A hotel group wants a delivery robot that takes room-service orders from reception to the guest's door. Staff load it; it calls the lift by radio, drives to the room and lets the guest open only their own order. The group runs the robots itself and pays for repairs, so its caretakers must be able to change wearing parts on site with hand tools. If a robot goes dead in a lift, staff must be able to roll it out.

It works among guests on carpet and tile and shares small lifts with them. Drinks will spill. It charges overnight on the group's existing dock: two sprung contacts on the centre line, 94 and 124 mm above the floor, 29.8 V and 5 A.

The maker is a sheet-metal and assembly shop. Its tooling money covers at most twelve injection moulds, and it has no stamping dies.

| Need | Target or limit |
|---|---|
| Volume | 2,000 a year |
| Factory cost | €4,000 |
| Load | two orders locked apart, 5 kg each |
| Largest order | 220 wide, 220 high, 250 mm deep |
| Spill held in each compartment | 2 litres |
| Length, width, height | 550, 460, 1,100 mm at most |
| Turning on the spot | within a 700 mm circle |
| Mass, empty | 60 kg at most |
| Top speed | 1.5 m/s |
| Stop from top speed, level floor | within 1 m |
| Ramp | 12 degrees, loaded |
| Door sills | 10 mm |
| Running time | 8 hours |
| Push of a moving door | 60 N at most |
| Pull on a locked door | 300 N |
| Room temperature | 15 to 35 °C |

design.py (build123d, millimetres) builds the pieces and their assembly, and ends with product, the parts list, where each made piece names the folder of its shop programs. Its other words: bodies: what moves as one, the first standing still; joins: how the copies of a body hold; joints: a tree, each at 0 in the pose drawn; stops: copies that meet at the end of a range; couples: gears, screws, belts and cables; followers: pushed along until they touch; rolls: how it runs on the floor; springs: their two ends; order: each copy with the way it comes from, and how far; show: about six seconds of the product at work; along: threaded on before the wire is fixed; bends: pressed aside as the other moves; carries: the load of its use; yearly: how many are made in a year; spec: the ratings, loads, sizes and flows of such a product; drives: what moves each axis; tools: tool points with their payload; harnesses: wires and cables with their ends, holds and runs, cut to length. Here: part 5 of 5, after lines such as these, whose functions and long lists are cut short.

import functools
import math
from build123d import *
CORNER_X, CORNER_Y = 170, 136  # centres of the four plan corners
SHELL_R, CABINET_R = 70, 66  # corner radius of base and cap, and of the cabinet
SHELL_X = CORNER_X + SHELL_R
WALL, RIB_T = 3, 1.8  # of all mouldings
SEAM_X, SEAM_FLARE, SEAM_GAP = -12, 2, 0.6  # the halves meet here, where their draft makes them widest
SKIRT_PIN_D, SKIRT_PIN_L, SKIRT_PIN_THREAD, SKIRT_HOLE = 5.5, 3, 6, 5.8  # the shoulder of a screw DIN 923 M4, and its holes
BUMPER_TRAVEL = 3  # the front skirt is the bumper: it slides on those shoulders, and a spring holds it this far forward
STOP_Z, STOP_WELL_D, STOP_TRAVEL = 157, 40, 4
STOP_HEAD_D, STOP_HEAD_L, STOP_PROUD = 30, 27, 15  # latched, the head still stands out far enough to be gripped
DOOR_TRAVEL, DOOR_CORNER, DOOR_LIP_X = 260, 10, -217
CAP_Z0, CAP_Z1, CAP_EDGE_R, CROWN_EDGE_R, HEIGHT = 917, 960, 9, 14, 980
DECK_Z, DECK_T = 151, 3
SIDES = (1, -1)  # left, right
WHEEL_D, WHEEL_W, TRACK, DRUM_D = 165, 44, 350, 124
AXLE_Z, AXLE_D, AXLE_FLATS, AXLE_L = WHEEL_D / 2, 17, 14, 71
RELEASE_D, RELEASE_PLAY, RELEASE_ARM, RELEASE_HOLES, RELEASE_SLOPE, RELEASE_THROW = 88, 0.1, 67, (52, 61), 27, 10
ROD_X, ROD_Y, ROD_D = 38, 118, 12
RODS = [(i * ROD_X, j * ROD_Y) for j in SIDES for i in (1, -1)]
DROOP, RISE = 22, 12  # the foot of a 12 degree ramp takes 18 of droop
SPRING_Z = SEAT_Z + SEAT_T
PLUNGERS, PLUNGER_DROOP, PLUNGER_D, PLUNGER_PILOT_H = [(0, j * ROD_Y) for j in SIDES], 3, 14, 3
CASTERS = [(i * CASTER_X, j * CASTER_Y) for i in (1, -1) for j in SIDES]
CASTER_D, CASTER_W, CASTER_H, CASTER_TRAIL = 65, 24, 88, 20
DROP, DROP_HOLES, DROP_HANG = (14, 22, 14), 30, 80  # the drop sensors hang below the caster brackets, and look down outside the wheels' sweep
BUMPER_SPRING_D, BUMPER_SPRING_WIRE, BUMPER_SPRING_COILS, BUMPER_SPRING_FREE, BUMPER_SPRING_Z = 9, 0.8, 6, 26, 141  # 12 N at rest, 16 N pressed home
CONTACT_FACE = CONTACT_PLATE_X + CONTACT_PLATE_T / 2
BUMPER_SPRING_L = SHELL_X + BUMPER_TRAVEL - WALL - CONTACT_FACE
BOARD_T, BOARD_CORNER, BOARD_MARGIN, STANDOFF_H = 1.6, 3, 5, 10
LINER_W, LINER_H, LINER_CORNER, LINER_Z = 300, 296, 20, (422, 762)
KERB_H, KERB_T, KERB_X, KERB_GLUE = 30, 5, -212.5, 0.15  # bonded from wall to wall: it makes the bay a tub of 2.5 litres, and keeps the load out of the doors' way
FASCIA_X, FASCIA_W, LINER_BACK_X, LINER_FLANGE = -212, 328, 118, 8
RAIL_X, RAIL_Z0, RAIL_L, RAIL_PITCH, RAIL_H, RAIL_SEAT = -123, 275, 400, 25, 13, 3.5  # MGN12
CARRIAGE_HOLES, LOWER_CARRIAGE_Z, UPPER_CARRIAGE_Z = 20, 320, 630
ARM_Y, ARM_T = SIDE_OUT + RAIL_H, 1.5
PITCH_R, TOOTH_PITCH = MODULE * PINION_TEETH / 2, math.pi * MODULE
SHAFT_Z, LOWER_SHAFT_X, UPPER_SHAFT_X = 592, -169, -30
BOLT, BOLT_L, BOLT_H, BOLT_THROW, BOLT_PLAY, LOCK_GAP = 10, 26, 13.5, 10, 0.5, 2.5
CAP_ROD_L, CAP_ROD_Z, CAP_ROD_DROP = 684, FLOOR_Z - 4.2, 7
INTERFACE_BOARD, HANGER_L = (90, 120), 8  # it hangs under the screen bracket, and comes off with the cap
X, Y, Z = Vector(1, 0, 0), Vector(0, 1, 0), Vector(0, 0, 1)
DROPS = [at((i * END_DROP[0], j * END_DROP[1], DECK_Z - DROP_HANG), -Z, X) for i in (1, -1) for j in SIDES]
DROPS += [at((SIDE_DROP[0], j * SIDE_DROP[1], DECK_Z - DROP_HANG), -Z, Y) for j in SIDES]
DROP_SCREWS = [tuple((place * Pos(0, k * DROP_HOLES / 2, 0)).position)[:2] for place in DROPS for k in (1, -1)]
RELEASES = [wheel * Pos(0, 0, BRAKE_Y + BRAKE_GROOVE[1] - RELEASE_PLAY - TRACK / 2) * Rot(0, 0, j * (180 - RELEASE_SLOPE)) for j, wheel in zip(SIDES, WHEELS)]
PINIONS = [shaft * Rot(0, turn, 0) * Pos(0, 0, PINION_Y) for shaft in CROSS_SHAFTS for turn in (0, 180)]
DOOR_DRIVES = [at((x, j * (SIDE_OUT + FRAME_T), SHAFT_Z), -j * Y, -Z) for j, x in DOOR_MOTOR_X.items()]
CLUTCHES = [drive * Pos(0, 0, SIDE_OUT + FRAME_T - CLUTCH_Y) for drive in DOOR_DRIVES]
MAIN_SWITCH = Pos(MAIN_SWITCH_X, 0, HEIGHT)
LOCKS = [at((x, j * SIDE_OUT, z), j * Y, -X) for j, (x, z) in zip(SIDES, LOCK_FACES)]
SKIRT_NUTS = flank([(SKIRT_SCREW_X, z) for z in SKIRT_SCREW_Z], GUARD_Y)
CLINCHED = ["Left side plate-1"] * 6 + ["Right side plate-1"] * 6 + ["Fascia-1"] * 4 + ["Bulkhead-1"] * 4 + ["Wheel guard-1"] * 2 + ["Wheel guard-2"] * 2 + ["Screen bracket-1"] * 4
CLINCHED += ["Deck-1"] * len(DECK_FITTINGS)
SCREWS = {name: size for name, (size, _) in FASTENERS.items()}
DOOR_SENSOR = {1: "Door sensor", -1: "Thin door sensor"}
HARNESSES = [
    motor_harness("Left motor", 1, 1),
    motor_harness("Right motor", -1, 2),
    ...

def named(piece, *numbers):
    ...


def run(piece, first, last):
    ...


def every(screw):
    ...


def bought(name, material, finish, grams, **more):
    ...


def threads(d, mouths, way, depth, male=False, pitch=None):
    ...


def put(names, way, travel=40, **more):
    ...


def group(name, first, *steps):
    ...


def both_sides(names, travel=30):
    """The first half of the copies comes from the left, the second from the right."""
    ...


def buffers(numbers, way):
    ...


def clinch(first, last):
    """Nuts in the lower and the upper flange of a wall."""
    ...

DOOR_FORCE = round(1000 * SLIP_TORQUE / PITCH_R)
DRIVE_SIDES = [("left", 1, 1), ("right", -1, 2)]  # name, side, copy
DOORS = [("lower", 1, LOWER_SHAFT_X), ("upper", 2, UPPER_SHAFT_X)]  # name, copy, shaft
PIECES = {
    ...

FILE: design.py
    "Grommet": bought("nylon snap bushing for a 30 mm hole, 3 mm panel", "pa6", "black plastic", 1.3, flexible=True),
    "Small grommet": bought("nylon snap bushing for a 16 mm hole, 2 mm panel", "pa6", "black plastic", 0.6, flexible=True),
    **{name: bought(f"male-female hexagon standoff M3 x {height} + 6, 5.5 across flats, {metal}", metal, metal, grams,
                    threads=threads(3, [(0, 0, -0.75)], -Z, 5.25, True) + threads(3, [(0, 0, height)], -Z, 6))
       for name, height, metal, grams in (("Standoff", STANDOFF_H, "brass", 2.2), ("Drop standoff", DROP_HANG, "zinc steel", 16))},
    "Contact nut": {"bought": "ISO4032 M5"},
    "Clinch nut": {"bought": "CLINCH M4"},
    "Caster foot nut": {"bought": "CLINCH M6"},
    "Motor plate nut": {"bought": "CLINCH M4"},
    "Standoff nut": {"bought": "CLINCH M3"},
    "Board hanger": {"bought": f"STANDOFF M3x{HANGER_L}"},
    "Cap rod": {"bought": f"ROD M4x{CAP_ROD_L}", "finish": "blackened steel"},
    "Rod head": {"bought": "DIN1587 M4"},  # fixed on its rod with permanent thread locker, so that it turns the rod
    "Rod collar": {"bought": "ISO10511 M4"},
    **{name: {"bought": size} for name, size in SCREWS.items()},
    "Skirt screw": bought("slotted pan head screw with shoulder 5.5 x 3, M4, DIN 923", "steel", "blackened steel", 2, threads=threads(4, [(0, 0, 0)], -Z, SKIRT_PIN_THREAD, True)),
}

bodies = {"chassis": ["Bottom plate-1"], "stop button": ["Stop button head-1"], "main switch": ["Main switch button-1"], "bumper": ["Front skirt-1", *named("Light lens", 1, 2)]}
joints = [{"name": "stop button", "type": "slide", "on": "chassis", "moves": "stop button", "at": (-SHELL_X, 0, STOP_Z), "axis": X, "range": [0, STOP_TRAVEL]},
          {"name": "main switch", "type": "slide", "on": "chassis", "moves": "main switch", "at": MAIN_SWITCH.position, "axis": -Z, "range": [0, 2]},
          {"name": "bumper", "type": "slide", "on": "chassis", "moves": "bumper", "at": (SHELL_X, 0, BUMPER_SPRING_Z), "axis": -X, "range": [0, BUMPER_TRAVEL]}]
joins = [[nut, sheet, "press"] for nut, sheet in zip(run("Clinch nut", 1, len(CLINCHED)), CLINCHED)]
joins += [[nut, "Bottom plate-1", "press"] for nut in run("Caster foot nut", 1, 12)] + [[nut, "Bulkhead-1", "press"] for nut in run("Standoff nut", 1, 4)]
joins += [[f"Light lens-{n}", "Front skirt-1" if n < 3 else "Rear skirt-1", "glue"] for n in range(1, 5)]
# Glass, gasket, seals, cushions, aerials and bumper strip stick by adhesive film
joins += [[piece, "Cap-1", "glue"] for piece in ("Cover glass-1", "Screen gasket-1", "Cap camera-1", "Microphone-1", "Aerial-1", "Aerial-2")]
joins += [["Bumper strip-1", "Deck-1", "glue"], ["Sill seal-1", "Kerb-1", "glue"], ["Rim seal-1", "Cabinet floor-1", "glue"]]
joins += [[f"{piece}-{n}", f"Liner-{n}", how] for piece, how in (("Kerb", "glue"), ("Drip tray", "rests")) for n in (1, 2)]
joins += [[f"Tray pad-{n}", f"Drip tray-{n}", "rests"] for n in (1, 2)]
joins += [[f"{storey} door cushion-1", f"{storey} door-1", "glue"] for storey in ("Lower", "Upper")]
joins += [[bush, "Deck-1", "press"] for bush in named("Plunger bush", 1, 2)] + [[hanger, "Screen bracket-1", "press"] for hanger in run("Board hanger", 1, 4)]
joins += [[f"Circlip-{2 * n - k}", f"Guide bush-{n}", "snap"] for n in range(1, 5) for k in (0, 1)]
joins += [[piece, f"{hand.title()} side plate-1", "press"] for hand, _, n in DRIVE_SIDES for piece in run("Shaft bush", 2 * n - 1, 2 * n) + run("Motor plate nut", 4 * n - 3, 4 * n)]
joins += [[f"Bump stop-{n + k}", f"Guide rod-{n}", "press"] for n in range(1, 5) for k in (0, 4)]  # rubber, stretched on
joins += [[f"Door buffer-{n}", f"Buffer spacer-{n}", "press"] for n in range(1, 9)]
joins += [[f"Grommet-{n}", f"{sheet}-1", "snap"] for n, sheet in enumerate(["Deck"] * 4 + ["Cabinet floor", "Top frame"], 1)]
joins += [["Small grommet-1", "Stop bracket-1", "snap"]]
stops = [{"joint": "bumper", "at": where, "between": ["Front skirt-1", "Skirt screw-1"]} for where in (0, BUMPER_TRAVEL)]
springs = [{"copy": "Bumper spring-1", "from": ["chassis", (CONTACT_FACE, 0, BUMPER_SPRING_Z)], "to": ["bumper", (CONTACT_FACE + BUMPER_SPRING_L, 0, BUMPER_SPRING_Z)]}]
followers, couples, drives = [], [], []
caster_steps, wheel_steps, wall_groups, door_groups, door_steps, motor_steps = [], [], [], [], [], []

for n, (x, y) in enumerate(CASTERS, 1):
    swivel, wheel = f"caster swivel {n}", f"caster wheel {n}"
    bodies |= {swivel: [f"Caster fork-{n}"], wheel: [f"Caster wheel-{n}"]}
    joints += [{"name": swivel, "type": "hinge", "on": "chassis", "moves": swivel, "at": (x, y, CASTER_H), "axis": Z},
               {"name": wheel, "type": "hinge", "on": swivel, "moves": wheel, "at": (x - CASTER_TRAIL, y, CASTER_D / 2), "axis": Y}]
    caster_steps += [group(f"caster {n}", f"Caster bracket-{n}", put([f"Caster {part}-{n}" for part in ("plate", "fork", "wheel")], -Z, 70), put(run("Caster screw", 4 * n - 3, 4 * n), -Z, 100)),
                     put(f"@caster {n}", Z, 120)]

for hand, j, n in DRIVE_SIDES:
    carrier, plunger, wheel, pair = f"{hand} suspension", f"{hand} plunger", f"{hand} wheel", (2 * n - 1, 2 * n)
    fixed, turning = [f"Hub {part}-{n}" for part in ("stator", "winding", "brake")], [f"Hub rotor-{n}", f"Tyre-{n}", *named("Hub bearing", *pair)]
    clamp, circlips = run("Axle screw", 4 * n - 3, 4 * n), run("Circlip", 4 * n - 3, 4 * n)
    release, ring, lever, lever_screws = f"{hand} brake release", f"Brake release-{n}", f"Release lever-{n}", named("Lever screw", *pair)
    bodies |= {carrier: [f"Motor bracket-{n}", f"Axle cap-{n}", *fixed, *clamp, *named("Guide bush", *pair), *circlips, *named("Spring seat", *pair)],
               plunger: [f"Plunger-{n}", f"Shoulder screw-{n}", f"Plunger spring-{n}"], wheel: turning, release: [ring, lever, *lever_screws]}
    joints += [{"name": carrier, "type": "slide", "on": "chassis", "moves": carrier, "at": (ROD_X, j * ROD_Y, AXLE_Z), "axis": Z, "range": [-DROOP, RISE]},
               {"name": plunger, "type": "slide", "on": "chassis", "moves": plunger, "at": (*PLUNGERS[n - 1], DECK_Z), "axis": Z, "range": [-PLUNGER_DROOP, RISE]},
               {"name": wheel, "type": "hinge", "on": carrier, "moves": wheel, "at": (0, j * TRACK / 2, AXLE_Z), "axis": Y},
               {"name": release, "type": "hinge", "on": carrier, "moves": release, "at": RELEASES[n - 1].position, "axis": Y, "range": [0, RELEASE_THROW],
                "holds_by": [ring, f"Hub brake-{n}"]}]
    stops += [{"joint": carrier, "at": -DROOP, "between": [f"Guide bush-{2 * n}", f"Bump stop-{2 * n}"]},
              {"joint": carrier, "at": RISE, "between": [f"Spring seat-{2 * n}", f"Bump stop-{2 * n + 4}"]},
              {"joint": plunger, "at": -PLUNGER_DROOP, "between": [f"Shoulder screw-{n}", f"Plunger bush-{n}"]}]
    followers += [{"joint": plunger, "between": [f"Plunger-{n}", f"Motor bracket-{n}"], "toward": -1}]
    springs += [{"copy": copy, "from": [body, (*place, SPRING_Z)], "to": ["chassis", (*place, DECK_Z)]}
                for copy, body, place in [*[(f"Spring-{k}", carrier, RODS[k - 1]) for k in pair], (f"Plunger spring-{n}", plunger, PLUNGERS[n - 1])]]
    drives += [{"joint": wheel, "by": [f"Hub stator-{n}", f"Hub rotor-{n}"], "rated": 8, "peak": 15, "speed": 1040, "brake": True}]  # 1.5 m/s
    wheel_steps += [group(carrier, f"Motor bracket-{n}", put(named("Guide bush", *pair), -Z, 70), put(circlips[::2], -Z, 15), put(circlips[1::2], Z, 15),
                          put([*fixed, ring, *turning], j * Y, 60), put(f"Axle cap-{n}", -Z), put(clamp, -Z), put(lever, -X, 60), put(lever_screws, -j * Y, 8)),
                    put(f"@{carrier}", Z, 160)]
    storey = DOORS[n - 1][0]
    wall_groups += [group(f"{storey} shaft", f"Cross shaft-{n}", put(f"Pulley-{n}", j * Y, 60), put(f"Shaft set screw-{n}", -j * Z, 15), put(f"{storey.title()} door belt-1", j * Y, 60)),
                    group(f"{hand} wall", f"{hand.title()} side plate-1", *clinch(6 * n - 5, 6 * n), put(run("Motor plate nut", 4 * n - 3, 4 * n), -j * Y, 10),
                          put(named("Shaft bush", *pair), j * Y), put([f"Rail-{n}", *named("Carriage", n, n + 2)], j * Y), put(run("Rail screw", 4 * n - 3, 4 * n), j * Y),
                          put(f"@{storey} shaft", -j * Y),
                          put(named(DOOR_SENSOR[j], 1, 2), j * Y), put(named("Switch screw", *pair), j * Y), *buffers((4 * n - 3, 4 * n), j * Y),
                          put([f"Door lock-{n}", f"Lock bolt-{n}"], j * Y), put(run("Lock screw", 4 * n - 3, 4 * n), j * Y))]

# The doors share their rails: the door board unlocks and moves one only while the other's switch reports it shut.
for storey, n, shaft_x in DOORS:
    leaf, shaft, motor, lock, pair = f"{storey} door", f"{storey} door shaft", f"{storey} door motor", f"{storey} lock", (2 * n - 1, 2 * n)
    edge, outward = f"{storey.title()} door cushion-1", SIDES[n - 1] * Y
    arms, open_at = [f"{hand} {storey} arm-1" for hand in ("Left", "Right")], DOOR_TRAVEL if storey == "lower" else -DOOR_TRAVEL
    to_racks, to_leaf, to_carriages = run("Rack screw", 6 * n - 5, 6 * n), run("Door screw", 6 * n - 5, 6 * n), run("Carriage screw", 8 * n - 7, 8 * n)
    bodies |= {leaf: [f"{storey.title()} door-1", edge, *arms, *named("Rack", *pair), *named("Carriage", *pair), *to_racks, *to_leaf, *to_carriages],
               shaft: [f"Cross shaft-{n}", f"Pulley-{n}", f"Shaft set screw-{n}", *named("Pinion", *pair), *named("Pinion set screw", *pair)],
               motor: [f"Door motor shaft-{n}", f"Slip clutch-{n}", f"Shaft set screw-{n + 2}"], lock: [f"Lock bolt-{n}"]}
    joints += [{"name": lock, "type": "slide", "on": "chassis", "moves": lock, "at": (LOCKS[n - 1] * Pos(0, 0, BOLT_H)).position, "axis": X, "range": [0, BOLT_THROW]},
               {"name": leaf, "type": "slide", "on": "chassis", "moves": leaf, "at": (RAIL_X, ARM_Y, (LOWER_CARRIAGE_Z, UPPER_CARRIAGE_Z)[n - 1]), "axis": Z,
                "range": sorted([0, open_at]), "after": {lock: BOLT_THROW}},
               {"name": shaft, "type": "hinge", "on": "chassis", "moves": shaft, "at": (shaft_x, 0, SHAFT_Z), "axis": Y},
               {"name": motor, "type": "hinge", "on": "chassis", "moves": motor, "at": DOOR_DRIVES[n - 1].position, "axis": Y}]
    stops += [{"joint": leaf, "at": where, "between": [f"Rack-{pair[0]}", f"Door buffer-{k}"]} for where, k in zip((0, open_at), pair)]
    couples += [{"follows": shaft, "drive": leaf, "ratio": math.degrees(1 / PITCH_R), "between": [f"Pinion-{pair[0]}", f"Rack-{pair[n - 1]}"]},
                {"follows": motor, "drive": shaft, "between": [f"Slip clutch-{n}", f"Pulley-{n}"], "belt": f"{storey.title()} door belt-1"}]
    # The force is what the clutch passes. There is no brake: the worm locks itself, and holds the door through the clutch
    drives += [{"joint": leaf, "by": [f"Door motor-{n}", f"Door motor shaft-{n}"], "rated": DOOR_FORCE, "peak": DOOR_FORCE, "speed": 80, "brake": True},
               {"joint": lock, "by": [f"Door lock-{n}", f"Lock bolt-{n}"], "rated": 2, "peak": 5, "speed": 200}]
    door_groups += [group(leaf, f"{storey.title()} door-1", put(edge, Z * math.copysign(1, -open_at)), put(arms, X), put(to_leaf, X), put(named("Rack", *pair), Z, 350),
                          *both_sides(to_racks)),
                    group(motor, f"Motor plate-{n}", put([f"Door motor-{n}", f"Door motor shaft-{n}"], outward), put(run("Gearbox screw", 4 * n - 3, 4 * n), -outward),
                          put(f"Slip clutch-{n}", -outward), put(f"Shaft set screw-{n + 2}", CLUTCHES[n - 1].y_axis.direction, 15))]
    motor_steps += [put(f"@{motor}", outward, 80), put(run("Motor plate screw", 4 * n - 3, 4 * n), outward, 60)]
    door_steps += [{"put": [f"@{leaf}"], "path": [(-4, 0, 0), (0, 0, 700)], "aside": {f"Lock bolt-{n}": X * BOLT_THROW}},
                   *both_sides(named("Rack shoe", n, n + 2)), *both_sides(named("Shoe screw", n, n + 2)), *both_sides(to_carriages), *buffers([n + 1], Y), *buffers([n + 5], -Y)]
bodies["lower door"] += ["Switch flag-1", *every("Flag screw")]
door_groups[0]["steps"] += [put("Switch flag-1", Y), put(every("Flag screw"), -Y)]

order = [
    {"put": ["Bottom plate-1"]}, put(run("Caster foot nut", 1, 12), -Z, 10), *caster_steps, put(every("Caster foot screw"), Z),
    put(named("Battery runner", 1, 2), Z), put(every("Runner screw"), -Z), put(run("Pillar", 1, 8) + run("Guide rod", 1, 4), Z), put(every("Plate screw"), -Z),
    put(run("Bump stop", 1, 4), Z, 130), *wheel_steps, put(run("Rod washer", 1, 4), -Z), put(run("Rod screw", 1, 4), -Z),
    put(run("Spring seat", 1, 4), Z, 80), put(run("Spring", 1, 4), Z, 80), put(run("Bump stop", 5, 8), Z),
    put(["Battery box-1", "Battery keeper-1"], Z, 130), put(every("Bracket screw"), Z), put("Servo driver-1", Z, 60), put(every("Driver screw"), -Z, 100),
    put("Static chain-1", -Z), put(every("Chain screw"), -Z),
    group("dock", "Contact plate-1", put(named("Dock contact", 1, 2), X), put(named("Contact nut", 1, 2), -X), put(named("Contact nut", 3, 4), -X), put(every("Spring pilot screw"), X)),
    put("@dock", Z, 130),
    group("deck", "Deck-1", put(run("Clinch nut", 29, len(CLINCHED)), -Z, 10), put(run("Grommet", 1, 4), Z),
          put(named("Plunger bush", 1, 2), Z), put(named("Plunger spring", 1, 2), -Z), put(named("Plunger", 1, 2), -Z, 60), put(named("Shoulder screw", 1, 2), Z, 50),
          put(run("Drop standoff", 1, len(DROP_SCREWS)), -Z), put(run("Drop sensor", 1, len(DROPS)), -Z), put(every("Drop sensor screw"), -Z),
          put("Bumper strip-1", X, 60), put("Lidar plate-1", Z, 110), put("Lidar-1", Z, 110),
          put(every("Lidar screw"), -Z), put("Depth camera-1", Z, 110), put(every("Camera screw"), -Z), put(run("Standoff", 1, 16), Z)),
    put("@deck", Z, 90), put(every("Deck screw"), Z), put(run("Rod washer", 5, 8), Z), put(run("Rod screw", 5, 8), Z), put("Computer-1", Z, 110),
    group("stop panel", "Stop bracket-1", put(["Stop button body-1", "Stop button head-1"], -X), put("Stop button nut-1", X), put("Stop button contacts-1", X),
          put("Small grommet-1", X), put("Sonar-4", -X), put(named("Sonar screw", 7, 8), Z)),
    *[group(f"{hand} guard", f"Wheel guard-{n}", put(named("Clinch nut", 19 + 2 * n, 20 + 2 * n), j * Y, 10)) for hand, j, n in DRIVE_SIDES],
    put("@stop panel", Z, 60), *both_sides(["@left guard", "@right guard"]), put(every("Deck fitting screw"), Z),
    put(["Power board-1", "Controller board-1", *run("Lamp board", 1, 4)], Z, 110), put(run("Board screw", 1, 16), Z),
    *wall_groups, group("walls", "@left wall", put("@right wall", -Y, 400)), *door_groups, group("fascia", "Fascia-1", *clinch(13, 16)),
    group("bulkhead", "Bulkhead-1", *clinch(17, 20), put(run("Standoff nut", 1, 4), -X, 10),
          put(run("Standoff", 17, 20), X), put("Door board-1", X), put(run("Board screw", 17, 20), X)),
    *[group(f"pinion {n}", f"Pinion-{n}", put(f"Pinion set screw-{n}", place.y_axis.direction, 15)) for n, place in enumerate(PINIONS, 1)],
    *[group(f"bay {n}", f"Liner-{n}", put(f"Kerb-{n}", -X), *[{"put": [f"{piece}-{n}"], "path": [(0, 0, 2 * KERB_H), (-360, 0, 0)]} for piece in ("Drip tray", "Tray pad")]) for n in (1, 2)],
    group("head", "Top frame-1", put("Grommet-6", Z), put("Speaker-1", Z), put(every("Speaker screw"), Z)),
    group("screen bracket", "Screen bracket-1", put(run("Clinch nut", 25, 28), Z), put(run("Board hanger", 1, 4), Z)),
    group("cap", "Cap-1", put("Cover glass-1", Z), put(["Main switch-1", "Main switch button-1"], Z), put("Main switch nut-1", -Z, 70), put("Microphone-1", X),
          put(["Screen gasket-1", "Cap camera-1", "Aerial-1", "Aerial-2"], -Z, 70), put("Screen-1", -Z, 70), put("@screen bracket", -Z, 70), put(every("Screen screw"), -Z, 70),
          put("Interface board-1", -Z, 70), put(run("Board screw", 21, 24), -Z, 70)),
    group("cabinet", "Cabinet floor-1", put("Grommet-5", Z), put(run("Sonar", 1, 3), -Z), put(run("Sonar screw", 1, 6), Z), put(run("Post", 1, 5), -Z), put(run("Post screw", 6, 10), Z),
          put("@walls", Z), put("@fascia", -X, 60), put("@bulkhead", Z, 700), put(run("Frame screw", 1, 10), -Z),
          *both_sides([f"@pinion {n}" for n in (1, 4, 2, 3)]), put(run("Upright", 1, 8), Z), put(run("Upright screw", 1, 8), -Z),
          put(["@bay 1", "@bay 2"], -X, 400), put(every("Liner screw"), X), put("Sill seal-1", -X), put("Sill-1", -X, 80), put(every("Sill screw"), -Z, 25), put("Rim seal-1", -X, 80),
          *door_steps, put(run("Finger guard", 1, 6), Z, 700), put(every("Finger guard screw"), -Z),
          put("@head", Z), put(run("Frame screw", 11, 20) + run("Upright screw", 9, 16), Z), *motor_steps,
          *both_sides(named("Rod collar", 1, 3, 2, 4)), put(run("Cap rod", 1, 4), Z, 700), put(run("Rod head", 1, 4), -Z, 25),
          put(["Side panel-1", "Side panel-2", "Corner panel-1", "Corner panel-2", "Front panel-1"], Z, 700),
          put("@cap", Z, 70)),  # the rods hang on their collars until it is down, and are then screwed up into its nuts
    put("@cabinet", Z, 120), put(run("Post screw", 1, 5), -Z, 25),
    group("battery", "Battery-1", put("Battery handle-1", -X), put(every("Battery screw"), -X)), put("@battery", -X, 360), put(every("Handle screw"), -X),
    group("front skirt", "Front skirt-1", put(named("Light lens", 1, 2), X, 80)), put("Bumper spring-1", X), put("@front skirt", X, 300),
    group("rear skirt", "Rear skirt-1", put(named("Light lens", 3, 4), -X, 80)), put("@rear skirt", -X, 300),
    *both_sides(run("Skirt screw", 1, len(SKIRT_NUTS))),
]

product = {
    "name": "Hotel delivery robot",
    "yearly": 2000,
    "pieces": PIECES,
    "bodies": bodies,
    "joins": joins,
    "joints": joints,
    "stops": stops,
    "springs": springs,
    "bends": [["Bumper strip-1", "Front skirt-1"]],
    "followers": followers,
    "couples": couples,
    "drives": drives,
    "harnesses": HARNESSES,
    "order": order,
    "rolls": {"along": X, "wheels": [[f"{hand} wheel", f"Tyre-{n}"] for hand, _, n in DRIVE_SIDES] + [[f"caster wheel {n}", f"Caster wheel-{n}"] for n in range(1, 5)]},
    "tools": [{"on": f"Liner-{n}", "at": ((FASCIA_X + LINER_BACK_X) / 2, 0, z - LINER_H / 2 + 2 * WALL), "payload_kg": 5} for n, z in enumerate(LINER_Z, 1)],
    "carries": [{"on": named("Liner", 1, 2), "newtons": 100}],
    "show": [{"light": True, "seconds": 0.3}, {"move": {"roll": 600}, "seconds": 1.6},
             *[step for storey, open_at in (("upper", -DOOR_TRAVEL), ("lower", DOOR_TRAVEL)) for step in (
                 {"move": {f"{storey} lock": BOLT_THROW}, "seconds": 0.1}, {"move": {f"{storey} door": open_at}, "seconds": 1},
                 {"move": {f"{storey} door": 0}, "seconds": 0.8}, {"move": {f"{storey} lock": 0}, "seconds": 0.1})],
             {"move": {"roll": 520, **{f"caster swivel {n}": 180 for n in range(1, 5)}}, "seconds": 0.5}, {"move": {"roll": 0}, "seconds": 1.2}],
    "spec": {"size": [2 * SHELL_X + BUMPER_TRAVEL + STOP_PROUD, 2 * (CORNER_Y + SHELL_R + SEAM_FLARE), HEIGHT], "grams": 50000, "volts": 24, "watts": 60, "run_hours": 8},
}
